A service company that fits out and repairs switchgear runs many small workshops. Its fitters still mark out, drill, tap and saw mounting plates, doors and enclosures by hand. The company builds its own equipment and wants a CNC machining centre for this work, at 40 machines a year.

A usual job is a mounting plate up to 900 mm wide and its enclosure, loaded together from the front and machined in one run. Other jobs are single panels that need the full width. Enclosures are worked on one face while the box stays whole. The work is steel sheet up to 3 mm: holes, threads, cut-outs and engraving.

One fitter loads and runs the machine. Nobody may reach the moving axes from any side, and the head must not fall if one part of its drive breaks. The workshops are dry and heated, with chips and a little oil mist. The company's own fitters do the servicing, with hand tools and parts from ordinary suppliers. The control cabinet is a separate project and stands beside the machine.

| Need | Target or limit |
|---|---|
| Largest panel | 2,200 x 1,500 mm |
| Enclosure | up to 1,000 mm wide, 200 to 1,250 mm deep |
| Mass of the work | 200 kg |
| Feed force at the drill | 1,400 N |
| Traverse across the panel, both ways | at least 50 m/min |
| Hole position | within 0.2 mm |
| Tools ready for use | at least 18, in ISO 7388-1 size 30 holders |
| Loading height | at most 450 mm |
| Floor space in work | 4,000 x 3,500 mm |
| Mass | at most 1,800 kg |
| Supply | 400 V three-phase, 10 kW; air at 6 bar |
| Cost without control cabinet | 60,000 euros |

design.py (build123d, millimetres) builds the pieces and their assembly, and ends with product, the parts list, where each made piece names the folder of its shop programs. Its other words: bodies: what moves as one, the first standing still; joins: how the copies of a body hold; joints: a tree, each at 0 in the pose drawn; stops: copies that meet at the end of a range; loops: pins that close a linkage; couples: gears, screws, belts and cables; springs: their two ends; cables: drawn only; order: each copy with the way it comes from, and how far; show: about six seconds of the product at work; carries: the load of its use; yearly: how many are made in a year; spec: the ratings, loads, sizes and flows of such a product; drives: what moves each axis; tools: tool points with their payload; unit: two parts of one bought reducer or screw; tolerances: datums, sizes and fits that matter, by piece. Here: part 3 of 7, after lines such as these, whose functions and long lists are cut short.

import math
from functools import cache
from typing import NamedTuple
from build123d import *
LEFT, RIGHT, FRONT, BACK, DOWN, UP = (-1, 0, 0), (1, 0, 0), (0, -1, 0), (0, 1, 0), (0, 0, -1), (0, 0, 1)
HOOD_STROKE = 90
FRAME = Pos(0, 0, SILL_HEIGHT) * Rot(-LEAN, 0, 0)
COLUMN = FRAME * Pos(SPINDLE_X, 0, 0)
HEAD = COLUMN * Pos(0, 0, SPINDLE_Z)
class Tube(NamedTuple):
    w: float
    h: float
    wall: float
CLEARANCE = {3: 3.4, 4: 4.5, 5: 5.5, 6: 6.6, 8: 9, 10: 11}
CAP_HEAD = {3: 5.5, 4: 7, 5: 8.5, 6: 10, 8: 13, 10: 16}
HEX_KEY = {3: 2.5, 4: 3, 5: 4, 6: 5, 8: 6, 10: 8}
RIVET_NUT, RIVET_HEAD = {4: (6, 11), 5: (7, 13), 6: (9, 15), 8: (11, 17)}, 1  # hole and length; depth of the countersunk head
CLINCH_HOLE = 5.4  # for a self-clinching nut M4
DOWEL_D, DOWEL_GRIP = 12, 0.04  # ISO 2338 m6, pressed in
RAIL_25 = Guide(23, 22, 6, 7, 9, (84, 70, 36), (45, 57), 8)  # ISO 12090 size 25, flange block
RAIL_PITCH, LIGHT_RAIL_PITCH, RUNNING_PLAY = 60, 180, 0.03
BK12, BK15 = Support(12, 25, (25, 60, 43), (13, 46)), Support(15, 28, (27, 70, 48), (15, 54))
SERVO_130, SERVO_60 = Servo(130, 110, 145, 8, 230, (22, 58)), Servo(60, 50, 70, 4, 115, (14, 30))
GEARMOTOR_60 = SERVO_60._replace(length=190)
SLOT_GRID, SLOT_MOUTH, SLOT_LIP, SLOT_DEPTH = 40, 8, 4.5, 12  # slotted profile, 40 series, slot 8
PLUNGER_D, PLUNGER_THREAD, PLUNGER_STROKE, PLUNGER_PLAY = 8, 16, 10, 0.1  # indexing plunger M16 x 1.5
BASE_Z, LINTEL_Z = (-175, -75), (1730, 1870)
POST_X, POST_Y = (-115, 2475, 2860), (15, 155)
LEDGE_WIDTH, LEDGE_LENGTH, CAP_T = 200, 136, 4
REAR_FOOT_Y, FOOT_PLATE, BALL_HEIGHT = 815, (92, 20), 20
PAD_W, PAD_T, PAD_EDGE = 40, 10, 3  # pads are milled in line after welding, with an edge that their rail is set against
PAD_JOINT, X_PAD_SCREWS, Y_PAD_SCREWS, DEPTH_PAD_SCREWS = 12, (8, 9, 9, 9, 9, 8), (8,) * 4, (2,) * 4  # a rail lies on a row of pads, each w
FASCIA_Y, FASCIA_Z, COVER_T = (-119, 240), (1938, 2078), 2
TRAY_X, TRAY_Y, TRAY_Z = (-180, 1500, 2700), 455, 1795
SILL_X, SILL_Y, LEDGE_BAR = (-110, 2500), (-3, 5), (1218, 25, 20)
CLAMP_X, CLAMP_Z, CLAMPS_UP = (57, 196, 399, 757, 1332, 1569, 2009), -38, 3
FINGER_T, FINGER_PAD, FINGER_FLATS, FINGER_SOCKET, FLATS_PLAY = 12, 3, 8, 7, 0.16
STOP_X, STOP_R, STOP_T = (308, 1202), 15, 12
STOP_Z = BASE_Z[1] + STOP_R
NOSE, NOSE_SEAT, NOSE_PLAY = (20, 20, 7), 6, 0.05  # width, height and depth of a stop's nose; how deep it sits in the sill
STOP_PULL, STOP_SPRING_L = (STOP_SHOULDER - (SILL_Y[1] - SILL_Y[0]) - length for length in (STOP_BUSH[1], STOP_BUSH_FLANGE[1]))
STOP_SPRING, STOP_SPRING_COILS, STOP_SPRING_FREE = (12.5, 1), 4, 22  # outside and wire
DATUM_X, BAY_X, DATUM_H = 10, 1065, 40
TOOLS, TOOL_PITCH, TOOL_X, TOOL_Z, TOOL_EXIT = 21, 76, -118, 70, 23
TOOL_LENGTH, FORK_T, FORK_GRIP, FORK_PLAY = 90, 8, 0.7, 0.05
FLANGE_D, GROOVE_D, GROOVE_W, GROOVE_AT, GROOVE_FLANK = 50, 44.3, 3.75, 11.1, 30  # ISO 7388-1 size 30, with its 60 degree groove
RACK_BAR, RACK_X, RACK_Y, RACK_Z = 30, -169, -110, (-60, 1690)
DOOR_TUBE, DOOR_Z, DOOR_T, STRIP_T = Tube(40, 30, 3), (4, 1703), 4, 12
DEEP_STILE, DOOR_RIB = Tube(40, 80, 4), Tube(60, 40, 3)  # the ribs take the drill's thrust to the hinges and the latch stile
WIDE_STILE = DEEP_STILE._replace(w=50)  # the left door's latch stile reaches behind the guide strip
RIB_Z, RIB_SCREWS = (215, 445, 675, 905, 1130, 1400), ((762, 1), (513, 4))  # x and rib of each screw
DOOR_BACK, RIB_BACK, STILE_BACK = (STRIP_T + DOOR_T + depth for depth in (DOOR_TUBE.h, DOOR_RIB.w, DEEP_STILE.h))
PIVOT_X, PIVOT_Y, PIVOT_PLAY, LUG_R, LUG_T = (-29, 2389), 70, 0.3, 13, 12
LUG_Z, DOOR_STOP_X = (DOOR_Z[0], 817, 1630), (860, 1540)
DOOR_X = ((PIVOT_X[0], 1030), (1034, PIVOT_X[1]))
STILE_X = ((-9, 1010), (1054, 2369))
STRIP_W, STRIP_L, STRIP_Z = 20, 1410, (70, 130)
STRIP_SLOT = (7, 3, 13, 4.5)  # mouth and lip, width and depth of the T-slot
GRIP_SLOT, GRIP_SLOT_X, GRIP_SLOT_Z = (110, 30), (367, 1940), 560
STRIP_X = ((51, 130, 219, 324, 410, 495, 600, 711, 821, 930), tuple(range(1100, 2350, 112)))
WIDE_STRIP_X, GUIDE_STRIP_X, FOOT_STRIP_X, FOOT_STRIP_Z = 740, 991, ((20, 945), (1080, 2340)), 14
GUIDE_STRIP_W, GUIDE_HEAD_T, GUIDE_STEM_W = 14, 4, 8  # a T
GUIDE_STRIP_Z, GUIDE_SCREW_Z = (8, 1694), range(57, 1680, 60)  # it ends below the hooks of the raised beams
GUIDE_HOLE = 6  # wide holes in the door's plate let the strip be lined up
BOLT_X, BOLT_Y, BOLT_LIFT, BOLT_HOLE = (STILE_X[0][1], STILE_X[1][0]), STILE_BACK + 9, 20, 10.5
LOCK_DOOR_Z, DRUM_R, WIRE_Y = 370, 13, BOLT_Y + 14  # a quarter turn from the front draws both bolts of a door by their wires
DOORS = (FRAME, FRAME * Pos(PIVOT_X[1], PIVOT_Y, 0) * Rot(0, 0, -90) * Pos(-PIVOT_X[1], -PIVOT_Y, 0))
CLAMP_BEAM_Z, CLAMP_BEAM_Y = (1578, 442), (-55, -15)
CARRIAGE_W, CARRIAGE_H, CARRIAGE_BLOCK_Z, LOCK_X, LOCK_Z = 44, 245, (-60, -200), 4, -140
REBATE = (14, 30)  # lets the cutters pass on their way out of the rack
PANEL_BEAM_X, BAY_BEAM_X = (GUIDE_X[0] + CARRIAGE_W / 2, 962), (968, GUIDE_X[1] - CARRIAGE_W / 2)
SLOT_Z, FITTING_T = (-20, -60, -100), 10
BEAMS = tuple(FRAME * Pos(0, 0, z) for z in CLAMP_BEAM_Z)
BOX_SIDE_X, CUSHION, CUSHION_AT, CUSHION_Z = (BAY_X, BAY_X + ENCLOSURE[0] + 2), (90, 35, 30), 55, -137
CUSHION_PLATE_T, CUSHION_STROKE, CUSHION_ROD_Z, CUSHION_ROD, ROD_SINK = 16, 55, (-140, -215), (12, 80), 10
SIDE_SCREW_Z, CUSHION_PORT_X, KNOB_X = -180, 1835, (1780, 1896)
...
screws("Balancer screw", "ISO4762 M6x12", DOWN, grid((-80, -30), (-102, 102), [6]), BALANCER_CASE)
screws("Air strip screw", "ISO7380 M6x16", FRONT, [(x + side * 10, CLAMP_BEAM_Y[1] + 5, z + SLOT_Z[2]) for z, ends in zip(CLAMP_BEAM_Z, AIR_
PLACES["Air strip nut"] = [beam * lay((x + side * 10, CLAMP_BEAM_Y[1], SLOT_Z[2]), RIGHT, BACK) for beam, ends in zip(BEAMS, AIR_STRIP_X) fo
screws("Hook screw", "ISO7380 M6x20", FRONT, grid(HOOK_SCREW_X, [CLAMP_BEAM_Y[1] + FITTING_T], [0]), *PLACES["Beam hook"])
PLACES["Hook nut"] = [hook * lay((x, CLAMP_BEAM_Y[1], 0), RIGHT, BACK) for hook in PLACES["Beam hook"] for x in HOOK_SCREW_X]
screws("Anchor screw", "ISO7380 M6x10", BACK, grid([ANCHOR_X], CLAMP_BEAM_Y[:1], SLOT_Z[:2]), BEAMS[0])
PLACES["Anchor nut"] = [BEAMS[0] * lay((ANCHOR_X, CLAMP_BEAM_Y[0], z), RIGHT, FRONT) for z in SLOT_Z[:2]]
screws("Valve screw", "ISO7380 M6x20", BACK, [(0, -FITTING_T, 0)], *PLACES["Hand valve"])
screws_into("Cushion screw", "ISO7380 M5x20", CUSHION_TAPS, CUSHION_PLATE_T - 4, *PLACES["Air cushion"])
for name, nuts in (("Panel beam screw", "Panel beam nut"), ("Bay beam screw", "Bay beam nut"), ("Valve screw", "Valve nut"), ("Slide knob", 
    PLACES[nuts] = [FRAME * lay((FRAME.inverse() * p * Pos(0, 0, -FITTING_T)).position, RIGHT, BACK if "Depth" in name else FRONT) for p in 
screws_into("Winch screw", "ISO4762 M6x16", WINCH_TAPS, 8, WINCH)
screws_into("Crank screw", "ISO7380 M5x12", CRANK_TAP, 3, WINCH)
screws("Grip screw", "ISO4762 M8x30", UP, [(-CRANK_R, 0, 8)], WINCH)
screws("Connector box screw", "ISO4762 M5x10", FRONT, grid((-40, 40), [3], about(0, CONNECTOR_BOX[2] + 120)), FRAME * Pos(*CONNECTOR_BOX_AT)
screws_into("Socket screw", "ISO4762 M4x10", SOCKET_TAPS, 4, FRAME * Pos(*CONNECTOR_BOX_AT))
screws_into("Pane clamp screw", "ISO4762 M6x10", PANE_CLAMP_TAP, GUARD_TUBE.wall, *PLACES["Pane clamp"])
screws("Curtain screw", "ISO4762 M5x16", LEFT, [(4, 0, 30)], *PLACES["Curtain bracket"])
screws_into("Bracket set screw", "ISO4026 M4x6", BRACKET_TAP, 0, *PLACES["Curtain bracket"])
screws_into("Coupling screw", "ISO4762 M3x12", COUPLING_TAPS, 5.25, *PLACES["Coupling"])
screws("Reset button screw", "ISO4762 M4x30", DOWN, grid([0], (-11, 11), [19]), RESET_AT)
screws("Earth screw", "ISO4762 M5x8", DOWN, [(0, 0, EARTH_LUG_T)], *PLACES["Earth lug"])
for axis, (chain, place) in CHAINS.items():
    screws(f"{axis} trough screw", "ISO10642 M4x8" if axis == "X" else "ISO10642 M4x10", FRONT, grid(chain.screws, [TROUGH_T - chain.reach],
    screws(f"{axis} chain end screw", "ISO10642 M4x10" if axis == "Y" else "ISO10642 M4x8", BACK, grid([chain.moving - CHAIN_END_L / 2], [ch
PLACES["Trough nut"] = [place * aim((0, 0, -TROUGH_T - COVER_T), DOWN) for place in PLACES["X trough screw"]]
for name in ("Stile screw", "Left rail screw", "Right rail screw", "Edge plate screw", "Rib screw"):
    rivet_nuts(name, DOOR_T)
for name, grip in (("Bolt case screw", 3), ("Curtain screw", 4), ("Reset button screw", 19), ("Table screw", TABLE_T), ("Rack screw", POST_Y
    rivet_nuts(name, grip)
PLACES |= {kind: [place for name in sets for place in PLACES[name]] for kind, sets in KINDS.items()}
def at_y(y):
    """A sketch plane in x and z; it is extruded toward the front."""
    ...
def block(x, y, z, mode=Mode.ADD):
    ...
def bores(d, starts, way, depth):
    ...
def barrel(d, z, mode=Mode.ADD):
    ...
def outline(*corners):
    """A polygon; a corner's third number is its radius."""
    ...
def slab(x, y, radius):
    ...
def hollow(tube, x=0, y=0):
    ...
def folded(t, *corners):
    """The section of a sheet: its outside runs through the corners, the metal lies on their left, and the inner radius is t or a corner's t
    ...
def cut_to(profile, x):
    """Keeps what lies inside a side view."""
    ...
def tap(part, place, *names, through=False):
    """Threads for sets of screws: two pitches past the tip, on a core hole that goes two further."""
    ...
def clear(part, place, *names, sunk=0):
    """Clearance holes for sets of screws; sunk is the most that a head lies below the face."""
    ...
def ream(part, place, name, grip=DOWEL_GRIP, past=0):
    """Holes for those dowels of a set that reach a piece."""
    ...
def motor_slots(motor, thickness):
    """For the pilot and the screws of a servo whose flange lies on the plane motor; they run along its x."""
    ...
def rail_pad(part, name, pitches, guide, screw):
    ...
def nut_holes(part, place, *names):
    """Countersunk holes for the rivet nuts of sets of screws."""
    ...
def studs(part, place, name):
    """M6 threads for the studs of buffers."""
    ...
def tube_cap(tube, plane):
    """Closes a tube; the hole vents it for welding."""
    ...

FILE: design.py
def make_clamp_finger():
    """Only the pad at its tip bears: it stands above the sill, and presses the work."""
    with BuildPart() as part:
        extrude(at_y(-FINGER_PAD) * outline((-21, 58, 6), (-21, 12, 60), (-8, -32, 8), (8, -32, 8), (21, 12, 60), (21, 58, 6)), amount=FINGER_T)
        extrude(at_y(0) * outline((-21, 58, 6), (-21, 4 - CLAMP_Z), (21, 4 - CLAMP_Z), (21, 58, 6)), amount=FINGER_PAD)
        with BuildSketch(at_y(-FINGER_PAD)):
            SlotOverall(18, FINGER_FLATS + FLATS_PLAY, rotation=90)
        extrude(amount=FINGER_SOCKET, mode=Mode.SUBTRACT)
        clear(part, PLACES["Clamp finger"][0], "Finger screw")
    return part.part


def make_swing_stop():
    """Lies on the beam; pulled forward and turned up, it springs back with its nose into a notch of the sill, where the work meets it."""
    with BuildPart() as part:
        with BuildSketch(at_y(0)):
            add(outline((-84, -STOP_R, 3), (0, -STOP_R), (STOP_R, 0), (STOP_R, 10, 2), (-45, 30, 80), (-80, 32, 4)))
            Circle(STOP_R)
        extrude(amount=STOP_T)
        bores(6, [(0, 0, 0)], FRONT, STOP_T)
        extrude(at_y(NOSE[2]) * slab((STOP_Z + NOSE_SEAT - NOSE[1], STOP_Z + NOSE_SEAT), about(0, NOSE[0]), 1), amount=NOSE[2])
    return part.part


def make_stop_spring():
    with BuildPart() as part:
        barrel(STOP_SPRING[0], (0, STOP_SPRING_L))
        barrel(STOP_SPRING[0] - 2 * STOP_SPRING[1], (0, STOP_SPRING_L), Mode.SUBTRACT)
    return part.part


def make_datum_block():
    with BuildPart() as part:
        extrude(at_y(SILL_Y[0]) * slab((-79, DATUM_X), (-50, DATUM_H), 2), amount=15)
        extrude(at_y(SILL_Y[1] + 3) * slab((-79, DATUM_X), (0, DATUM_H), 2), amount=span(SILL_Y) + 3)
        clear(part, FRAME, "Datum screw")
    return part.part


def make_bay_stop():
    """Sets an enclosure sideways; it is unscrewed for panels that reach past it."""
    with BuildPart() as part:
        block((BAY_X - 38, BAY_X), about(mid(SILL_Y), 16), (0, DATUM_H))
        clear(part, FRAME, "Bay stop screw", sunk=8)
    return part.part


def make_rack_bar():
    with BuildPart() as part:
        block(about(RACK_X, RACK_BAR), (RACK_Y, RACK_Y + RACK_BAR), RACK_Z)
        clear(part, FRAME, "Rack screw")
        tap(part, FRAME, "Fork screw")
    return part.part


def make_rack_block():
    with BuildPart() as part:
        extrude(at_y(0) * slab((-52, RACK_BAR / 2), (-19, 19), 3), amount=POST_Y[0] - RACK_Y - RACK_BAR)
        clear(part, PLACES["Rack block"][0], "Rack screw")
    return part.part


FORK_SEAT, FORK_MOUTH = GROOVE_D / 2 + FORK_PLAY, GROOVE_D / 2 - FORK_GRIP
RIDGE_FLANK = (FORK_T - GROOVE_W + FORK_PLAY) / 2


def fork_blank(part):
    half = [(RACK_X - TOOL_X - RACK_BAR / 2 - 2, 27, 2), (-26, 35, 20), (14, 32, 3), (14, FLANGE_D / 2 - 0.5), (8, FORK_MOUTH), (0, FORK_MOUTH)]
    with BuildSketch(at_y(0)) as plan:
        add(outline(*half, *[(x, -y, *r) for x, y, *r in half[::-1]]))
        Circle(FORK_SEAT, mode=Mode.SUBTRACT)
        SlotCenterPoint((-20, 0), (-36, 0), 10, mode=Mode.SUBTRACT)
    extrude(plan.sketch, amount=FORK_T)
    clear(part, PLACES["Tool fork"][0], "Fork screw")


def make_tool_fork():
    """Its arms spring over an ISO 7388-1 size 30 holder, and their ridge lies in its V groove."""
    run = RIDGE_FLANK / math.tan(math.radians(GROOVE_FLANK))
    with BuildPart() as part:
        fork_blank(part)
        for face, way in ((0, -1), (-FORK_T, 1)):
            flank = [(0, face), (run, face), (0, face + way * RIDGE_FLANK)]
            revolve(outline((0, face), *[(FORK_SEAT + r, y) for r, y in flank[1:]], (0, flank[2][1])), axis=Axis.Y, mode=Mode.SUBTRACT)
            extrude(Plane.YZ * outline(*[(y, FORK_MOUTH + r) for r, y in flank[1:]], *[(y, -FORK_MOUTH - r) for r, y in flank[:0:-1]]), amount=FORK_SEAT, mode=Mode.SUBTRACT)
    return part.part


# The backing doors, drawn shut
def stile(part, name, tube, *sets):
    extrude(Plane.XY.offset(DOOR_Z[0] + DOOR_TUBE.w) * hollow(tube, (DOOR_TUBE.w - tube.w) / 2, STRIP_T + DOOR_T + tube.h / 2), amount=span(DOOR_Z) - 2 * DOOR_TUBE.w)
    nut_holes(part, PLACES[name][0], "Stile screw", *sets)


def latch_stile(part, name, tube, *sets):
    stile(part, name, tube, "Bolt case screw")
    tap(part, PLACES[name][0], "Lock case screw", *sets)
    bores(17, [(0, STILE_BACK, LOCK_DOOR_Z)], FRONT, tube.h)


def make_latch_stile():
    with BuildPart() as part:
        latch_stile(part, "Latch stile", DEEP_STILE)
    return part.part


def make_left_latch_stile():
    with BuildPart() as part:
        latch_stile(part, "Left latch stile", WIDE_STILE, "Guide strip screw")
    return part.part


def make_left_hinge_stile():
    with BuildPart() as part:
        stile(part, "Left hinge stile", DOOR_TUBE)
    return part.part


def make_right_hinge_stile():
    with BuildPart() as part:
        stile(part, "Right hinge stile", DOOR_TUBE, "Edge plate screw")
    return part.part


def door_rail(part, side, x):
    extrude(Plane.YZ.offset(x[0]) * hollow(Tube(DOOR_TUBE.h, DOOR_TUBE.w, DOOR_TUBE.wall), DOOR_BACK - DOOR_TUBE.h / 2), amount=span(x))
    nut_holes(part, PLACES[f"{side} door rail"][0], f"{side} rail screw", "Tag screw")


def make_left_door_rail():
    with BuildPart() as part:
        door_rail(part, "Left", DOOR_X[0])
        tap(part, PLACES["Left door rail"][0], "Guide strip screw")
    return part.part


def make_right_door_rail():
    with BuildPart() as part:
        door_rail(part, "Right", DOOR_X[1])
    return part.part


def door_rib(stiles):
    extrude(Plane.YZ.offset(stiles[0] + DOOR_TUBE.w / 2) * hollow(DOOR_RIB, RIB_BACK - DOOR_RIB.w / 2), amount=span(stiles) - DOOR_TUBE.w)


def make_left_door_rib():
    with BuildPart() as part:
        door_rib((STILE_X[0][0], STILE_X[0][1] + DOOR_TUBE.w - WIDE_STILE.w))
        for _, rib in RIB_SCREWS:
            nut_holes(part, PLACES["Left door rib"][rib], "Rib screw")
    return part.part


def make_right_door_rib():
    with BuildPart() as part:
        door_rib(STILE_X[1])
    return part.part


def door_plate(part, i, side):
    block(DOOR_X[i], (STRIP_T, STRIP_T + DOOR_T), DOOR_Z)
    with BuildSketch(at_y(STRIP_T + DOOR_T)) as slots:
        with Locations(*[(x - STRIP_W + 4, 1268) for x in STRIP_X[i]]):
            SlotOverall(22, 8, rotation=90)
        with Locations((GRIP_SLOT_X[i], GRIP_SLOT_Z)):
            SlotOverall(*GRIP_SLOT, rotation=90)
        with Locations((BOLT_X[i], LOCK_DOOR_Z)):
            Circle(8.5)
    extrude(slots.sketch, amount=DOOR_T, mode=Mode.SUBTRACT)
    clear(part, DOORS[i], "Stile screw", f"{side} rail screw")


def make_left_door_plate():
    with BuildPart() as part:
        door_plate(part, 0, "Left")
        clear(part, DOORS[0], "Rib screw")
        bores(GUIDE_HOLE, grid([GUIDE_STRIP_X], [STRIP_T], GUIDE_SCREW_Z), BACK, DOOR_T)
        bores(12, [(STRIP_X[0][-1], STRIP_T, STRIP_Z[0])], BACK, DOOR_T)
    return part.part


def make_right_door_plate():
    with BuildPart() as part:
        door_plate(part, 1, "Right")
    return part.part


def make_door_lug():
    back = DOOR_BACK - PIVOT_Y
    with BuildPart() as part:
        with BuildSketch():
            add(outline((0, back), (DOOR_TUBE.w - 4, back), (DOOR_TUBE.w - 4, back + 8), (9, 9), (0, 0)))
            Circle(LUG_R)
            Circle((DOWEL_D + PIVOT_PLAY) / 2, mode=Mode.SUBTRACT)
        extrude(amount=LUG_T / 2, both=True)
    return part.part


def strip_section():
    mouth, lip, width, depth = STRIP_SLOT
    half = [(STRIP_W / 2, STRIP_T), (STRIP_W / 2, 0), (mouth / 2, 0), (mouth / 2, lip), (width / 2, lip), (width / 2, lip + depth)]
    return outline(*half, *[(-x, y) for x, y in half[::-1]])


def make_backing_strip():
    with BuildPart() as part:
        extrude(strip_section(), amount=STRIP_L)
    return part.part


def make_wide_strip():
    with BuildPart() as part:
        block(about(WIDE_STRIP_X, 28), (0, STRIP_T), (40, 1465))
    return part.part


def guide_corners():
    half = [(GUIDE_STRIP_W / 2, 0), (GUIDE_STRIP_W / 2, GUIDE_HEAD_T), (GUIDE_STEM_W / 2, GUIDE_HEAD_T), (GUIDE_STEM_W / 2, STRIP_T)]
    return half + [(-x, y) for x, y in half[::-1]]


def make_guide_strip():
    """The shoe of the bay's clamping beam bears on its face, and the hooks of both beams run behind its head; the bevel at its top leads them in."""
    foot, top = GUIDE_STRIP_Z
    with BuildPart() as part:
        extrude(Plane.XY.offset(foot) * outline(*guide_corners()), amount=top - foot)
        cut_to(outline((0, foot), (STRIP_T, foot), (STRIP_T, top - STRIP_T), (0, top)), about(0, GUIDE_STRIP_W))
        clear(part, GUIDE_STRIP_AT, "Guide strip screw")
    return part.part


def make_left_foot_strip():
    with BuildPart() as part:
        block(FOOT_STRIP_X[0], (0, STRIP_T), (FOOT_STRIP_Z, FOOT_STRIP_Z + STRIP_W))
    return part.part


def make_right_foot_strip():
    with BuildPart() as part:
        block(FOOT_STRIP_X[1], (0, STRIP_T), (FOOT_STRIP_Z, FOOT_STRIP_Z + STRIP_W))
    return part.part


def make_edge_plate():
    with BuildPart() as part:
        extrude(Plane.YZ.offset(PIVOT_X[1]) * slab((STRIP_T, PIVOT_Y), (DOOR_Z[0] + DOOR_TUBE.w + 1, LUG_Z[2] - 30), 3), amount=DOOR_T)
        extrude(Plane.YZ.offset(PIVOT_X[1]) * slab((DOOR_BACK - 2, PIVOT_Y + 20), about(LUG_Z[1], 2 * (2 * LUG_T + 4)), 3), amount=DOOR_T, mode=Mode.SUBTRACT)  # round the middle hinge
        clear(part, DOORS[1], "Edge plate screw")
    return part.part


# The clamping beams
def slotted(cells):
    """A 40 series profile, 40 wide, hanging down from the origin."""
    half = [(SLOT_MOUTH / 2, 0), (SLOT_MOUTH / 2, SLOT_LIP), (10, SLOT_LIP), (10, 6), (SLOT_MOUTH / 2, SLOT_DEPTH)]
    slot = Pos(0, -SLOT_GRID / 2) * outline(*half, *[(-x, y) for x, y in half[::-1]])
    with BuildSketch() as sketch:
        add(slab(about(0, SLOT_GRID), (-cells * SLOT_GRID, 0), 4))
        for i, z in enumerate(SLOT_Z[:cells]):
            for turn in [90, 270] + [180] * (i == 0) + [0] * (i == cells - 1):
                add(Pos(0, z) * Rot(0, 0, turn) * slot, mode=Mode.SUBTRACT)
            with Locations((0, z)):
                Circle(3.4, mode=Mode.SUBTRACT)
            if i:
                with Locations((0, z + SLOT_GRID / 2)):
                    RectangleRounded(32, 13, 2, mode=Mode.SUBTRACT)
    return sketch.sketch


def make_panel_beam():
    with BuildPart() as part:
        extrude(Plane.YZ.offset(PANEL_BEAM_X[0]) * Pos(mid(CLAMP_BEAM_Y), 0) * slotted(3), amount=span(PANEL_BEAM_X))
        tap(part, BEAMS[0], "Left beam screw")
    return part.part


def make_bay_beam():
    with BuildPart() as part:
        extrude(Plane.YZ.offset(BAY_BEAM_X[0]) * Pos(mid(CLAMP_BEAM_Y), 0) * slotted(3), amount=span(BAY_BEAM_X))
        tap(part, BEAMS[1], "Right beam screw")
    return part.part


def carriage(lock):
    block(about(0, CARRIAGE_W), CLAMP_BEAM_Y, (-CARRIAGE_H, 0))
    bores(lock, [(LOCK_X, CLAMP_BEAM_Y[0], LOCK_Z)], BACK, span(CLAMP_BEAM_Y))


def make_left_carriage():
    with BuildPart() as part:
        carriage(8)
        block((-CARRIAGE_W / 2, REBATE[0] - CARRIAGE_W / 2), (CLAMP_BEAM_Y[0], CLAMP_BEAM_Y[0] + REBATE[1]), (-CARRIAGE_H, 0), Mode.SUBTRACT)
        bores(6, [(0, ROPE_Y, 0)], DOWN, 8)  # for the rope's threaded end
        bores(5, [(0, ROPE_Y, 0)], DOWN, 10)
        clear(part, CARRIAGES[0], "Left block screw", "Left beam screw", sunk=9)
        clear(part, CARRIAGES[0], "Rebate screw")
    return part.part

def make_right_carriage():
    with BuildPart() as part:
        carriage(10)
        clear(part, CARRIAGES[1], "Right block screw", "Right beam screw", sunk=9)
        bores(6, [(CARRIAGE_W / 2, mid(CLAMP_BEAM_Y), EYE_Z)], LEFT, 14)  # for the balancer's eye bolt
        bores(5, [(CARRIAGE_W / 2, mid(CLAMP_BEAM_Y), EYE_Z)], LEFT, 16)
    return part.part


def make_coupling_plate():
    """Reaches over the bay's beam when both stand at one height, and its two plungers then join them."""
    with BuildPart() as part:
        extrude(at_y(FACE - 5) * slab((874, 1036), (-78, 0), 4), amount=FITTING_T)
        extrude(at_y(CLAMP_BEAM_Y[0]) * slab((874, PANEL_BEAM_X[1]), (-78, 0), 4), amount=FITTING_T + 5)
        clear(part, BEAMS[0], "Panel beam screw", sunk=15)
        bores(PLUNGER_THREAD, [(x, FACE - 5, z) for x, z in COUPLING_PINS], FRONT, FITTING_T)
    return part.part


def make_beam_stop():
    with BuildPart() as part:
        extrude(at_y(CLAMP_BEAM_Y[0]) * slab(about(267, 36), about(SLOT_Z[2], 36), 2), amount=FITTING_T)
        clear(part, BEAMS[0], "Panel beam screw")
    return part.part


def make_beam_end_plate():
    with BuildPart() as part:
        extrude(at_y(CLAMP_BEAM_Y[0]) * slab((BAY_BEAM_X[0], 1054), (-74, 0), 3), amount=FITTING_T)
        clear(part, BEAMS[1], "Bay beam screw")
        bores(PLUNGER_D + 2 * PLUNGER_PLAY, [(x, FACE, z) for x, z in COUPLING_PINS], BACK, FITTING_T)
    return part.part


def make_reach_block():
    """Guides the two rods of a cushion; their heads end the stroke."""
    depth = CUSHION[1]
    with BuildPart() as part:
        extrude(at_y(depth) * slab(about(0, REACH_BLOCK), REACH_Z, 3), amount=depth)
        bores(CUSHION_ROD[0] + 0.05, grid([0], [0], CUSHION_ROD_Z), BACK, depth)
        bores(20, grid([0], [0], CUSHION_ROD_Z), BACK, ROD_SINK)
        bores(6, [(0, 23, REACH_Z[0])], UP, CUSHION_ROD_Z[1] - REACH_Z[0])  # for the plunger that holds the rod
        tap(part, PLACES["Reach block"][0], "Reach screw")
    return part.part


def cushion_plate(part, i):
    """Its arm holds the cushion over the enclosure, and its leg stands beside it."""
    side, arm = (1, -1)[i], (CUSHION_AT + CUSHION[0] / 2, REACH_Z[1] - 24)
    corners = [(-REACH_BLOCK, REACH_Z[1], 3), (arm[0], REACH_Z[1], 3), (*arm, 3), (0, arm[1], 5.5), (0, REACH_Z[0], 3), (-REACH_BLOCK, REACH_Z[0], 3)]
    extrude(at_y(CUSHION[1] + CUSHION_PLATE_T) * outline(*[(side * x, z, r) for x, z, r in corners]), amount=CUSHION_PLATE_T)
    bores(10, grid([-side * REACH_BLOCK / 2], [CUSHION[1]], CUSHION_ROD_Z), BACK, CUSHION_PLATE_T)
    clear(part, CUSHION_UNITS[i], "Cushion screw", sunk=4)


def make_left_cushion_plate():
    with BuildPart() as part:
        cushion_plate(part, 0)
    return part.part


def make_right_cushion_plate():
    with BuildPart() as part:
        cushion_plate(part, 1)
        bores(8, [(0, CUSHION[1] + CUSHION_PLATE_T / 2, SIDE_SCREW_Z)], RIGHT, REACH_BLOCK)
    return part.part


def make_shoe_block():
    """Reaches round the beam and bears on the door's guide strip, above the panel that the beam clamps."""
    back, pad, under, heel = span(CLAMP_BEAM_Y), -CLAMP_BEAM_Y[0] - 0.5, REACH_Z[1] - 6, SLOT_Z[0] - HOOK_H / 2
    with BuildPart() as part:
        extrude(Plane.YZ * outline((0, under), (back, under, 6.5), (back, -5), (pad, -5), (pad, heel), (pad - 4.5, heel - 6, 8), (pad - 4.5, -150, 20), (25, -205, 6), (0, -205)), amount=REACH_BLOCK / 2, both=True)
        tap(part, SHOE_AT, "Reach screw")
    return part.part


def make_beam_hook():
    """Reaches behind the guide strip's head, and holds a beam's free end against the thrust of its air strip."""
    seat, foot = CLAMP_BEAM_Y[1], CLAMP_BEAM_Y[1] + FITTING_T
    tip, root, lip = GUIDE_STEM_W / 2 + HOOK_PLAY[0], GUIDE_STRIP_W / 2 + 2, GUIDE_HEAD_T + HOOK_PLAY[1]
    (face, back), (near, far) = HOOK_ARM_Y, HOOK_NECK_X
    with BuildPart() as part:
        extrude(outline((tip, lip), (root, lip, HOOK_R), (root + lip - face, face), (near, face, HOOK_R), (near, seat), (HOOK_END_X, seat), (HOOK_END_X, foot), (far, foot, HOOK_R), (far, back, HOOK_R), (tip, back)), amount=HOOK_H / 2, both=True)
        clear(part, PLACES["Beam hook"][0], "Hook screw")
    return part.part


def make_beam_shoe():
    with BuildPart() as part:
        extrude(at_y(CLAMP_BEAM_Y[0]) * slab(about(SHOE_X, 51), (-237, -88), 3), amount=FITTING_T)
        clear(part, BEAMS[1], "Bay beam screw", "Reach screw")
    return part.part


def make_side_stop():
    left = BAY_X - REACH_BLOCK
    with BuildPart() as part:
        extrude(at_y(CLAMP_BEAM_Y[0]) * outline((left, -82, 3), (1225, -82, 3), (1225, -116, 3), (1175, -116, 6.5), (1175, -130, 6), (BAY_X, -130, 6.5), (BAY_X, -233, 3), (left, -233, 3)), amount=FITTING_T)
        clear(part, BEAMS[1], "Bay beam screw", "Reach screw")
        bores(20, grid([mid((left, BAY_X))], [FACE], CUSHION_ROD_Z), BACK, FITTING_T)
    return part.part


def make_clamp_slide():
    """Is set along the beam to the enclosure's width, and locked by two knobs."""
    side = BOX_SIDE_X[1]
    with BuildPart() as part:
        extrude(at_y(CLAMP_BEAM_Y[0]) * outline((1760, -72, 8), (side + 60, -72, 8), (side + 60, -235, 3), (side, -235, 3), (side, -145, 6.5), (1760, -145, 8)), amount=FITTING_T)
        clear(part, BEAMS[1], "Reach screw")
        bores(CLEARANCE[6], grid(KNOB_X, [FACE], SLOT_Z[2:]), BACK, FITTING_T)
        bores(20, grid([side + REACH_BLOCK / 2], [FACE], CUSHION_ROD_Z), BACK, FITTING_T)
        bores(10, [(CUSHION_PORT_X, FACE, CUSHION_Z + 3)], BACK, FITTING_T)
    return part.part


def make_crank_arm():
    with BuildPart() as part:
        extrude(Plane.XY.offset(8) * outline((-112, -14, 12), (20, -20, 18), (20, 20, 18), (-112, 14, 12)), amount=12)
        with BuildSketch(Plane.XY.offset(8)):
            SlotOverall(18, FINGER_FLATS + FLATS_PLAY)
        extrude(amount=9, mode=Mode.SUBTRACT)
        clear(part, WINCH, "Crank screw", "Grip screw")
    return part.part


GRIP_AT = WINCH * Pos(-CRANK_R, 0, 20)
GRIP_D, GRIP_L, KNOB_D, KNOB_L, GRIP_CHAMFER = 36, 180, 42, 30, 3


def make_crank_grip():
    r, knob, neck, c = GRIP_D / 2, KNOB_D / 2, GRIP_L - KNOB_L, GRIP_CHAMFER
    with BuildPart() as part:
        with BuildSketch(Plane.XZ):
            add(outline((0, 0), (r - c, 0), (r, c), (r, neck), (knob, neck + c), (knob, GRIP_L - c), (knob - c, GRIP_L), (0, GRIP_L)))
        revolve(axis=Axis.Z)
        tap(part, GRIP_AT, "Grip screw")
    return part.part


# The depth bar
def make_depth_tie():
    """Joins two runner blocks, so that they take the bar's moment as a pair."""
    with BuildPart() as part:
        block(about(0, SHOE_W), (-30, span(DEPTH_BLOCK_Y) + 30), TIE_Z)
        clear(part, PLACES["Depth tie"][0], "Depth block screw", "Tie screw")
    return part.part


def make_depth_shoe():
    seat, side = TIE_Z[1], -SHOE_W / 2
    left, right = about(DEPTH_SCREW_X, 54)
    with BuildPart() as part:
        extrude(at_y(25) * outline((side, seat), (left, seat, 10.5), (left, BASE_Z[1] + 2), (right, BASE_Z[1] + 2), (right, SHOE_TOP), (side, SHOE_TOP)), amount=50)
        bores(26.1, [(DEPTH_SCREW_X, -25, DEPTH_SCREW_Z)], BACK, 50)
        clear(part, PLACES["Depth shoe"][0], "Depth block screw", "Upright screw", sunk=7)
        tap(part, PLACES["Depth shoe"][0], "Depth nut screw")
    return part.part


def make_depth_upright():
    with BuildPart() as part:
        extrude(Plane.YZ * outline((-40, SHOE_TOP), (25, SHOE_TOP), (25, 15, 10), (-30, 85, 10), (-30, DEPTH_BAR_Z), (-40, DEPTH_BAR_Z)), amount=10, both=True)
        clear(part, PLACES["Depth upright"][0], "Depth bar screw")
        tap(part, PLACES["Depth upright"][0], "Upright screw")
    return part.part


def make_depth_bar():
    with BuildPart() as part:
        extrude(Plane.YZ * Pos(SLOT_GRID / 2, 0) * slotted(2), amount=DEPTH_BAR_L / 2, both=True)
    return part.part


def make_depth_pad():
    with BuildPart() as part:
        block(about(0, DEPTH_BAR_L), (-DEPTH_PAD_T, 0), (-2 * SLOT_GRID + 4, -SLOT_GRID))
    return part.part


def make_depth_motor_plate():
    with BuildPart() as part:
        extrude(slab((-38, 38), (mid(BASE_Z) - DEPTH_SCREW_Z - 16, 36), 5), amount=10)
        barrel(GEARMOTOR_60.pilot + 0.04, (0, 10), Mode.SUBTRACT)
        tap(part, DEPTH_MOTOR, "Depth motor screw")
        clear(part, DEPTH_MOTOR, "Depth plate screw")
    return part.part


# The column
def make_column_core():
    with BuildPart() as part:
        extrude(Plane.XY.offset(CORE_Z[0]) * hollow(CORE, mid(CORE_X), mid(CORE_Y)), amount=span(CORE_Z))
        tap(part, COLUMN, "Earth screw")
        bores(LIFTING_HOLE[0], [(CORE_X[0], mid(Y_RAIL_Y), LIFTING_HOLE[1])], RIGHT, CORE.w)  # for a lifting bar
    return part.part


PLACES["Core cap"] = [COLUMN * Pos(mid(CORE_X), mid(CORE_Y), z) for z in (CORE_Z[0] - CAP_T, CORE_Z[1])]


def make_core_cap():
    with BuildPart() as part:
        tube_cap(CORE, Plane.XY)
    return part.part


def make_y_rail_pad():
    with BuildPart() as part:
        rail_pad(part, "Y rail pad", Y_PAD_SCREWS[0] * RAIL_PITCH, RAIL_25, "Y rail screw")
    return part.part


def make_back_pad():
    """Stands out beside the core, so that the column is screwed on from the front, set square and then dowelled."""
    with BuildPart() as part:
        block(BACK_PAD_X, (0, PAD_T), about(0, BACK_PAD_H))
        clear(part, PLACES["Back pad"][0], "Column screw", sunk=PAD_T / 2)
        ream(part, PLACES["Back pad"][0], "Column dowel")
    return part.part


def make_y_stop_block():
    with BuildPart() as part:
        block((-Y_DAMPER[0] / 2, CORE_X[0] - Y_STOP_X), about(0, Y_DAMPER[0]), (-Y_STOP_T, 0))
        tap(part, PLACES["Y stop block"][0], "Damper screw")
    return part.part


def bearing_plate_blank(bore):
    back = CORE_Y[0] - Y_SCREW_Y
    extrude(outline((-45, -45, 8), (-17, -45), (-17, 0), (17, 0), (17, -45), (45, -45, 8), (45, back), (-45, back)), amount=-Y_BEARING_T)
    barrel(bore, (-Y_BEARING_T, 0), Mode.SUBTRACT)


def make_y_bearing_plate():
    """Open to the front, so that the screw goes in with its nut; faced and bored after welding, in line with the rails."""
    with BuildPart() as part:
        bearing_plate_blank(FK25_SEAT)
        tap(part, PLACES["Y bearing plate"][1], "Y bearing screw", through=True)
    return part.part


def make_brake_flange():
    """Goes round the screw's lower lock nut, and carries the brake."""
    with BuildPart() as part:
        barrel(BRAKE[0], (0, BRAKE_FLANGE_T))
        barrel(44, (0, BRAKE_FLANGE_T), Mode.SUBTRACT)
        clear(part, BRAKE_FLANGE_AT, "Brake flange screw", sunk=BRAKE_FLANGE_T)
        tap(part, BRAKE_FLANGE_AT, "Brake screw", through=True)
    return part.part


def make_y_motor_plate():
    back, front = Y_SCREW_Y - CORE_Y[0], Y_SCREW_Y - UPPER_STAY_Y
    with BuildPart() as part:
        extrude(outline((-72, back), (72, back), (72, front, 10), (-72, front, 10)), amount=Y_PLATE_T)
        motor_slots(Location(), Y_PLATE_T)
    return part.part


def make_cover_stay():
    front = CASING_Y[0] + COVER_T
    with BuildPart() as part:
        extrude(outline((275, CORE_Y[0]), (275, CORE_Y[0] - 6), (302, CORE_Y[0] - 28, 10), (302, front), (CASING_X[1] - 5, front), (CASING_X[1] - 5, front + 14), (325, front + 14, 3), (325, CORE_Y[0])), amount=5, both=True)
        tap(part, PLACES["Cover stay"][0], "Column cover screw")
    return part.part


def make_upper_cover_stay():
    """Hangs from the motor plate's front edge, and leaves the way over the Y chain free for its cables"""
    root, top = about(Y_MOTOR_X, 120), Y_MOTOR_Z + Y_PLATE_T
    (left, right), (low, high) = (STAY_SCREW_X[0] - STAY_T, STAY_SCREW_X[2] + STAY_T), about(STAY_Z[1], 2 * STAY_T)
    with BuildPart() as part:
        extrude(at_y(UPPER_STAY_Y) * outline((left, low, 5), (right, low, 5), (right, high, 5), (root[1], high, 10), (root[1], top, 5), (root[0], top, 5), (root[0], high, 10), (left, high, 5)), amount=STAY_T)
        tap(part, COLUMN, "Column cover screw")
    return part.part


def make_trough_bracket():
    """Reaches from the core's side to the back of the Y chain's trough."""
    core, front = Y_CHAIN_X + 2 * Y_CHAIN.reach - CORE_X[1], Y_SCREW_Y - CORE_Y[0]
    with BuildPart() as part:
        extrude(Plane.YZ * outline((0, Y_CHAIN.w / 2), (-14, Y_CHAIN.w / 2), (-14, front - 60, 10), (core, front - 60), (core, front - 20), (0, front - 5, 5)), amount=LUG_T / 2, both=True)
        tap(part, PLACES["Trough bracket"][0], "Y trough screw", through=True)
    return part.part


def carriage_plate_holes(part):
    clear(part, COLUMN, "X block screw", sunk=9)
    tap(part, COLUMN, "Column screw", through=True)
    ream(part, COLUMN, "Column dowel", past=PLATE_T)


def make_upper_carriage_plate():
    low, high = X_RAIL_Z[1] - 45, X_SCREW_Z + X_HOUSING_R
    with BuildPart() as part:
        extrude(at_y(CARRIAGE_Y[1]) * outline((-8, low, 4), (492, low, 4), (492, CORE_Z[1], 4), (X_HOUSING_X[1] + 6, CORE_Z[1], 20), (X_HOUSING_X[1] + 6, high, 4), (-8, high, 4)), amount=PLATE_T)
        carriage_plate_holes(part)
        clear(part, COLUMN, "X housing screw", sunk=9)
        ream(part, COLUMN, "Housing dowel")
    return part.part


def make_lower_carriage_plate():
    with BuildPart() as part:
        extrude(at_y(CARRIAGE_Y[1]) * slab((-8, 492), about(X_RAIL_Z[0], 82), 8), amount=PLATE_T)
        carriage_plate_holes(part)
    return part.part


def make_x_nut_housing():
    with BuildPart() as part:
        extrude(Plane.XY.offset(X_HOUSING_X[0]) * outline((CARRIAGE_Y[1] - X_SCREW_Y, -X_HOUSING_R), (X_HOUSING_R, -X_HOUSING_R, 10), (X_HOUSING_R, X_HOUSING_R, 10), (CARRIAGE_Y[1] - X_SCREW_Y, X_HOUSING_R)), amount=span(X_HOUSING_X))
        barrel(X_BEARING[1], (X_HOUSING_X[0], X_HOUSING_X[0] + 2 * X_BEARING[2] + X_SHIM), Mode.SUBTRACT)
        barrel(X_BEARING[1] - 9, X_HOUSING_X, Mode.SUBTRACT)
        tap(part, X_AXIS, "X housing screw", "X motor plate screw")
        ream(part, X_AXIS, "Housing dowel", past=4)
    return part.part


def make_x_motor_plate():
    """Carries the motor, and closes the housing on the bearings' outer rings; a shim behind them is peeled until it nips them."""
    z = (X_HOUSING_X[0] - X_PLATE_T, X_HOUSING_X[0])
    with BuildPart() as part:
        extrude(Plane.XY.offset(z[0]) * slab((-X_HOUSING_R, X_CENTRES + X_HOUSING_R), (-X_HOUSING_R, X_HOUSING_R), 10), amount=X_PLATE_T)
        barrel(X_BEARING[1] - 9, z, Mode.SUBTRACT)
        motor_slots(Pos(X_CENTRES, 0, z[0]), X_PLATE_T)
        bores(8, [FLAG_AT], UP, X_PLATE_T)
        clear(part, X_AXIS, "X motor plate screw")
        tap(part, X_AXIS, "Chain arm screw")
    return part.part


SPACER_D, SPACER_BORE, SPACER_X = X_BEARING[0] + 11, X_BEARING[0] + 0.1, (X_PULLEY_X + PULLEY_W, X_HOUSING_X[0])


def make_x_spacer():
    with BuildPart() as part:
        barrel(SPACER_D, SPACER_X)
        barrel(SPACER_BORE, SPACER_X, Mode.SUBTRACT)
        chamfer(part.edges().filter_by(GeomType.CIRCLE), 0.5)
    return part.part


X_SLEEVE_TUBE_X = (X_SLEEVE_X[1] + X_SLEEVE[1], X_SUPPORT_X[1] - X_SUPPORT_W / 2)


def make_x_buffer_tube():
    """Backs the right sleeve against the screw's support."""
    with BuildPart() as part:
        barrel(X_SLEEVE_TUBE[0], X_SLEEVE_TUBE_X)
        barrel(X_SLEEVE_TUBE[0] - 2 * X_SLEEVE_TUBE[1], X_SLEEVE_TUBE_X, Mode.SUBTRACT)
    return part.part


def make_chain_arm():
    y, top = X_MOTOR_Y + X_HOUSING_R, TRAY_Z + 2 * X_CHAIN.reach + DECK_T
    with BuildPart() as part:
        extrude(Plane.YZ.offset(X_HOUSING_X[0] - 20) * folded(DECK_T, (X_CHAIN_Y + X_CHAIN.w / 2, top), (y, top), (y, X_SCREW_Z - 40)), amount=80)
        clear(part, COLUMN, "Chain arm screw")
        tap(part, COLUMN, "X chain end screw")
    return part.part


def make_column_cover():
    with BuildPart() as part:
        section = folded(COVER_T, (CASING_X[0], CASING_Y[0] + 40), (CASING_X[0], CASING_Y[0]), (CASING_X[1], CASING_Y[0]), (CASING_X[1], CASING_Y[1]))
        extrude(Plane.XY.offset(CASING_Z[0]) * section, amount=span(CASING_Z))
        clear(part, COLUMN, "Column cover screw")
    return part.part


def make_column_cap():
    with BuildPart() as part:
        section = folded(COVER_T, (CASING_Y[1], CAP_Z), (CAP_Y, CAP_Z), (CASING_Y[0], CASING_Z[1] + COVER_T / 2))
        extrude(Plane.YZ.offset(CASING_X[0] + COVER_T) * section, amount=span(CASING_X) - 2 * COVER_T)
    return part.part


def cheek(x, *foot):
    extrude(Plane.YZ.offset(x) * outline((CASING_Y[1], CAP_Z, 3), (CAP_Y, CAP_Z, 4), (CASING_Y[0], CASING_Z[1]), *foot), amount=COVER_T)


def make_left_cheek():
    with BuildPart() as part:
        cheek(CASING_X[0], (CASING_Y[0] + 40, CASING_Z[1]), (CASING_Y[0] + 60, CHEEK_Z, 10), (CASING_Y[1], CHEEK_Z, 3))
    return part.part


def make_right_cheek():
    with BuildPart() as part:
        cheek(CASING_X[1] - COVER_T, (CASING_Y[1], CASING_Z[1]))
    return part.part


def make_hose_channel():
    back = CASING_Y[0] + 10
    with BuildPart() as part:
        section = folded(COVER_T, (CHANNEL_X[0], CHANNEL_Y), (CHANNEL_X[1], CHANNEL_Y), (CHANNEL_X[1], back), (CASING_X[1], back))
        extrude(Plane.XY.offset(CASING_Z[0]) * section, amount=span(CASING_Z) - 6)
    return part.part


# The head
def make_saddle():
    with BuildPart() as part:
        extrude(Plane.YZ.offset(SADDLE_X[0]) * slab(SADDLE_Y, (SHROUD_Z[0] + SHROUD_T, SHROUD_Z[1] - SHROUD_T), 4), amount=PLATE_T)
        extrude(Plane.YZ.offset(SADDLE_X[0]) * slab(WINDOW_Y, WINDOW_Z, 10), amount=PLATE_T, mode=Mode.SUBTRACT)
        clear(part, HEAD, "Y block screw", "Y bracket screw", sunk=9)
        clear(part, HEAD, "Striker screw", sunk=11)
        tap(part, HEAD, "Riser screw", "Z bearing screw", "Z trough screw", through=True)
        tap(part, HEAD, "Z motor plate screw", "Top cover screw", "Bottom cover screw")
    return part.part


def make_y_nut_bracket():
    with BuildPart() as part:
        block((SADDLE_X[1] - Y_SCREW_X, Y_CHAIN_X - Y_SCREW_X), (-36, 36), (0, Y_BRACKET_H))
        barrel(Y_NUT[0] + 0.1, (0, Y_BRACKET_H), Mode.SUBTRACT)
        tap(part, Y_NUT_AT, "Y nut screw", "Y bracket screw", "Y chain end screw")
    return part.part


def make_y_striker():
    with BuildPart() as part:
        block((SADDLE_X[1], SADDLE_X[1] + Y_STRIKER[0]), about(mid(Y_RAIL_Y), Y_STRIKER[1]), about(0, Y_STRIKER[2]))
        tap(part, HEAD, "Striker screw")
    return part.part


def make_z_riser():
    with BuildPart() as part:
        block((-25, span(Z_RAIL_Y) + 25), about(0, 25), (Z_SEAT - SADDLE_X[0], 0))
        clear(part, PLACES["Z riser"][0], "Riser screw", sunk=7)
        tap(part, PLACES["Z riser"][0], "Z rail screw")
        studs(part, PLACES["Z riser"][0], "Z buffer")
    return part.part


def make_z_motor_plate():
    with BuildPart() as part:
        extrude(slab((-52, 52), (-33, SADDLE_X[1] - Z_SCREW_X), 5), amount=Z_PLATE_T)
        barrel(SERVO_60.pilot + 0.04, (0, Z_PLATE_T), Mode.SUBTRACT)
        tap(part, Z_MOTOR, "Z motor screw", through=True)
        clear(part, Z_MOTOR, "Z motor plate screw")
    return part.part


def make_z_nut_bracket():
    with BuildPart() as part:
        block((-31, 31), (SLIDE_X[1] - Z_SCREW_X, BK12.centre - 3), (0, 36))
        barrel(28.1, (0, 36), Mode.SUBTRACT)
        tap(part, Z_NUT_AT, "Z nut screw", "Z bracket screw")
    return part.part


def make_spindle_slide():
    with BuildPart() as part:
        extrude(Plane.YZ.offset(SLIDE_X[0]) * slab(SLIDE_Y, about(0, SLIDE_H), 6), amount=PLATE_T)
        clear(part, HEAD, "Z block screw", "Z bracket screw", sunk=6)
        tap(part, HEAD, "Spindle screw", through=True)
        ream(part, HEAD, "Spindle dowel", past=PLATE_T)
    return part.part


def make_head_deck():
    with BuildPart() as part:
        extrude(at_y(DECK_Y[1]) * folded(DECK_T, (-152, DECK_Z), (DECK_FLANGE_X, DECK_Z), (DECK_FLANGE_X, 170)), amount=span(DECK_Y))
        extrude(Plane.YZ.offset(DECK_FLANGE_X) * slab((DECK_Y[0] + CHAIN_END_L + 5, 0), (120, 200), 5), amount=-DECK_T, mode=Mode.SUBTRACT)
        clear(part, HEAD, "Deck screw", "Oiler screw")
        tap(part, HEAD, "Junction box screw", "Head valve screw", "Z chain end screw")
    return part.part


def make_hood_yoke():
    x, z = CYLINDER_AT[0] - 30, about(CYLINDER_AT[2], 60)
    top, foot = HOOD_D / 2 + 2, DUCT_Z + DUCT.h / 2
    with BuildPart() as part:
        extrude(at_y(YOKE_Y[1]) * outline((x, z[0], 6), (-40, foot), (40, foot, 6), (top, -40, 30), (top, top, top - 4), (-top, top, top - 4), (-top, z[1], 8), (x, z[1], 6)), amount=span(YOKE_Y))
        bores(NOSE_D + 1, [(0, YOKE_Y[0], 0)], BACK, span(YOKE_Y))
        bores(HOOD_BORE, [(0, YOKE_Y[1], 0)], FRONT, span(YOKE_Y) - 2)
        bores(25, [(0, mid(YOKE_Y), foot)], UP, -foot - 20)  # the chips' way to the duct
        clear(part, HEAD, "Yoke screw", "Hood screw", sunk=7)
        tap(part, HEAD, "Duct screw")
    return part.part


HOOD_AT = HEAD * lay((0, YOKE_Y[1], 0), RIGHT, BACK)
HOOD_L, HOOD_CONE, HOOD_RIM = NOSE_Y - YOKE_Y[1] - BRUSH_L, 16, 6
BEAD_GROOVE_D, BEAD_Z = HOOD_BORE + 1, (-7, -4)  # from the rim; takes the bead of the brush's collar


def make_suction_hood():
    with BuildPart() as part:
        with BuildSketch(Plane.XZ):
            add(outline((HOOD_BORE / 2, 0), (HOOD_D / 2, 0), (HOOD_D / 2, HOOD_L - HOOD_CONE), (HOOD_BORE / 2 + HOOD_RIM, HOOD_L), (HOOD_BORE / 2, HOOD_L)))
        revolve(axis=Axis.Z)
        barrel(BEAD_GROOVE_D, [HOOD_L + z for z in BEAD_Z], Mode.SUBTRACT)
        tap(part, HOOD_AT, "Hood screw")
        bores(5, [(-HOOD_D / 2, 0, NOZZLE_Y - YOKE_Y[1])], RIGHT, HOOD_D / 4)  # for the oil nozzle
    return part.part


def make_suction_duct():
    with BuildPart() as part:
        extrude(at_y(YOKE_Y[1]) * hollow(DUCT, 0, DUCT_Z), amount=YOKE_Y[1] - CUFF_Y + 35)
        bores(25, [(0, mid(YOKE_Y), DUCT_Z)], UP, DUCT.h)
        bores(40, [(0, CUFF_Y, DUCT_Z)], DOWN, DUCT.h)
        bores(SLEEVE_D + 0.1, grid(DUCT_SCREW_X, [mid(YOKE_Y)], [DUCT_Z - DUCT.h / 2]), UP, DUCT.h)
    return part.part


def make_duct_sleeve():
    """Welded through the duct, so that its screw doesn't crush it."""
    with BuildPart() as part:
        barrel(SLEEVE_D, (0, DUCT.h))
        barrel(SLEEVE_D - 2 * SLEEVE_WALL, (0, DUCT.h), Mode.SUBTRACT)
    return part.part


def make_duct_cap():
    with BuildPart() as part:
        extrude(slab(about(0, DUCT.w), about(0, DUCT.h), 2 * DUCT.wall), amount=COVER_T)
    return part.part


SPIGOT_AT = HEAD * aim((0, CUFF_Y, DUCT_Z - DUCT.h / 2), DOWN)


def make_duct_spigot():
    with BuildPart() as part:
        barrel(HOSE_D, (0, 17))
        barrel(HOSE_D - 2 * DUCT.wall, (0, 17), Mode.SUBTRACT)
    return part.part


def shroud_plan():
    """The outside of the head cover from its left end, round the bowed front, to the column."""
    bow, half = math.radians(SHROUD_BOW), span(SHROUD_X) / 2
    flat = 4 + SHROUD_CORNER * math.tan((math.pi / 2 - bow) / 2)
    radius = (half - flat * math.cos(bow)) / math.sin(bow)
    tip = SHROUD_Y[0] - radius * (1 / math.cos(bow) - 1)
    side = tip + half * math.tan(bow)
    return [(SHROUD_X[0], SHROUD_Y[1]), (SHROUD_X[0], side, SHROUD_CORNER), (mid(SHROUD_X), tip, radius), (SHROUD_X[1], side, SHROUD_CORNER), (SHROUD_X[1], SHROUD_NOTCH)]


def make_head_cover():
    corners = [(x, y, *[v - SHROUD_T for v in r]) for x, y, *r in shroud_plan()]
    with BuildPart() as part:
        extrude(Plane.XY.offset(SHROUD_Z[0] + SHROUD_T) * folded(SHROUD_T, *corners), amount=span(SHROUD_Z) - 2 * SHROUD_T)
    return part.part


def shroud_sheet(z):
    extrude(Plane.XY.offset(z) * outline(*shroud_plan(), (SADDLE_X[1], SHROUD_NOTCH, 3), (SADDLE_X[1], SHROUD_Y[1], 3)), amount=SHROUD_T)


def make_head_cover_top():
    with BuildPart() as part:
        shroud_sheet(SHROUD_Z[1] - SHROUD_T)
        bores(FILLER_D, [(*OILER_AT[:2], SHROUD_Z[1])], DOWN, SHROUD_T)  # the oiler is filled through it
        clear(part, HEAD, "Top cover screw")
    return part.part


def make_head_cover_bottom():
    with BuildPart() as part:
        shroud_sheet(SHROUD_Z[0])
        extrude(Plane.XY.offset(SHROUD_Z[0]) * slab((-36, 36), (CUFF_Y + Z_RANGE[0] - 36, CUFF_Y + Z_RANGE[1] + HOOD_STROKE + 36), 12), amount=SHROUD_T, mode=Mode.SUBTRACT)
        clear(part, HEAD, "Bottom cover screw")
    return part.part


def make_distribution_board():
    with BuildPart() as part:
        extrude(slab(about(0, BOARD[0]), about(0, BOARD[1]), BOARD_R), amount=BOARD[2])
        bores(3.2, [(x, y, 0) for x, y in BOARD_HOLES], UP, BOARD[2])
    return part.part


# The guards
def guard_post():
    extrude(Plane.XY.offset(GUARD_Z[0] + GUARD_CAP_T) * hollow(GUARD_TUBE), amount=span(GUARD_Z) - 2 * GUARD_CAP_T)


def guard_rail(z):
    extrude(at_y(-GUARD_TUBE.h / 2) * hollow(GUARD_TUBE, 0, z), amount=GUARD_DEPTH - GUARD_TUBE.h)


def make_guard_rear_post():
    with BuildPart() as part:
        guard_post()
        clear(part, GUARDS[0], "Pane clamp screw", sunk=GUARD_TUBE.h)
    return part.part


def make_guard_front_post():
    with BuildPart() as part:
        guard_post()
        nut_holes(part, PLACES["Guard front post"][0], "Curtain screw", "Reset button screw")
    return part.part


def make_guard_top_rail():
    with BuildPart() as part:
        guard_rail(PANE_Z[1] + GUARD_TUBE.h / 2)
        clear(part, GUARDS[0], "Pane clamp screw", sunk=GUARD_TUBE.h)
    return part.part


def make_guard_bottom_rail():
    with BuildPart() as part:
        guard_rail(PANE_Z[0] - GUARD_TUBE.h / 2)
        clear(part, GUARDS[0], "Pane clamp screw", sunk=GUARD_TUBE.h)
        nut_holes(part, GUARDS[0], "Curtain screw")
        bores(GROMMET_D, grid([-GUARD_TUBE.w / 2], GROMMET_Y, [GROMMET_Z]), RIGHT, GUARD_TUBE.w)
    return part.part


def make_guard_post_cap():
    with BuildPart() as part:
        extrude(slab(about(0, GUARD_TUBE.w), about(0, GUARD_TUBE.h), 2 * GUARD_TUBE.wall), amount=GUARD_CAP_T)
    return part.part

def make_guard_hinge_cap():
    """Takes a hinge screw; its tail carries the indexing plunger, and meets the stop pin when the guard is wide open."""
    with BuildPart() as part:
        extrude(slab(about(0, GUARD_TUBE.w), (-GUARD_TUBE.h / 2, GUARD_TAIL), 2 * GUARD_TUBE.wall), amount=GUARD_CAP_T)
        barrel(10, (0, GUARD_CAP_T), Mode.SUBTRACT)
        bores(PLUNGER_THREAD, [(0, GUARD_INDEX_R, 0)], UP, GUARD_CAP_T)
    return part.part


def make_guard_pane():
    edge = GUARD_TUBE.h / 2 + PANE_GAP
    with BuildPart() as part:
        block(about(0, PANE_T), (edge - GUARD_DEPTH, -edge), (PANE_Z[0] + PANE_GAP, PANE_Z[1] - PANE_GAP - PANE_PLAY))
    return part.part


# Bought parts, to their catalogue sizes
@cache
def make_screw(size):
    standard, d, length = size_of(size)
    head = {"ISO4762": [(CAP_HEAD[d] / 2, 0), (CAP_HEAD[d] / 2, d), (0, d)],
            "ISO7380": [(0.95 * d - 0.45 * (d > 5) * (d - 4) / 2, 0), (0.8 * d, 0.28 * d), (0.4 * d, 0.55 * d), (0, 0.55 * d)],
            "ISO10642": [(1.12 * d, 0), (0, 0)], "ISO4026": [(0, 0)]}[standard]
    key = HEX_KEY[d] if standard == "ISO4762" else 0.6 * d
    with BuildPart() as part:
        with BuildSketch(Plane.XZ):
            add(outline((0, -length), (d / 2, -length), (d / 2, -0.62 * d * (standard == "ISO10642")), *head))
        revolve(axis=Axis.Z)
        with BuildSketch(Plane.XY.offset(head[-1][1])):
            RegularPolygon(key / 2, 6, major_radius=False)
        extrude(amount=-0.4 * d, mode=Mode.SUBTRACT)
    return part.part


@cache
def make_rivet_nut(d):
    """Countersunk and knurled; drawn without the bulge that setting raises behind the wall"""
    hole, length = RIVET_NUT[d]
    r, neck = hole / 2, 1.4 * d - length
    with BuildPart() as part:
        with BuildSketch(Plane.XZ):
            add(outline((r - 0.5, 0), (r + RIVET_HEAD, 0), (r, -RIVET_HEAD), (r, -length), (d / 2, -length), (d / 2, neck), (r - 0.5, neck)))
        revolve(axis=Axis.Z)
    return part.part


def make_clinch_nut():
    with BuildPart() as part:
        barrel(7.9, (0, 2))
        barrel(CLINCH_HOLE, (-0.9, 0))
        barrel(4, (-0.9, 2), Mode.SUBTRACT)
    return part.part


def make_washer(bore, d, t):
    with BuildPart() as part:
        barrel(d, (0, t))
        barrel(bore, (0, t), Mode.SUBTRACT)
    return part.part


def make_pin(d, length):
    with BuildPart() as part:
        barrel(d, (0, length))
        chamfer(part.edges().filter_by(GeomType.CIRCLE), d / 10)
    return part.part


def make_flange_nut():
    """DIN 6923 M8"""
    with BuildPart() as part:
        add(make_hex_nut(8, 13, 8))
        add(make_washer(8, 17.9, 1.5))
    return part.part


def make_hex_nut(d, flats, t):
    with BuildPart() as part:
        with BuildSketch():
            RegularPolygon(flats / 2, 6, major_radius=False)
            Circle(d / 2, mode=Mode.SUBTRACT)
        extrude(amount=t)
    return part.part


def make_lock_nut(bore, d, t):
    with BuildPart() as part:
        add(make_washer(bore, d, t))
        with PolarLocations(d / 2, 4):
            Box(4, d / 8, 2 * t, mode=Mode.SUBTRACT)
    return part.part


def make_shoulder_screw(d, shoulder, thread, length):
    """ISO 7379"""
    with BuildPart() as part:
        barrel(1.5 * d + 1, (0, 0.7 * d))
        barrel(d - 0.02, (-shoulder, 0))
        barrel(thread, (-shoulder - length, 0))
        with BuildSketch(Plane.XY.offset(0.7 * d)):
            RegularPolygon(d / 4, 6, major_radius=False)
        extrude(amount=-0.4 * d, mode=Mode.SUBTRACT)
    return part.part


FOOT_STEM, FOOT_BALL = (8, 92), 9


def make_foot_pad():
    with BuildPart() as part:
        revolve(Plane.XZ * outline((0, -BALL_HEIGHT), (37, -BALL_HEIGHT), (37, -11, 3), (14, -3), (12, 4), (0, 4)), axis=Axis.Z)
        Sphere(FOOT_BALL + RUNNING_PLAY, mode=Mode.SUBTRACT)
    return part.part
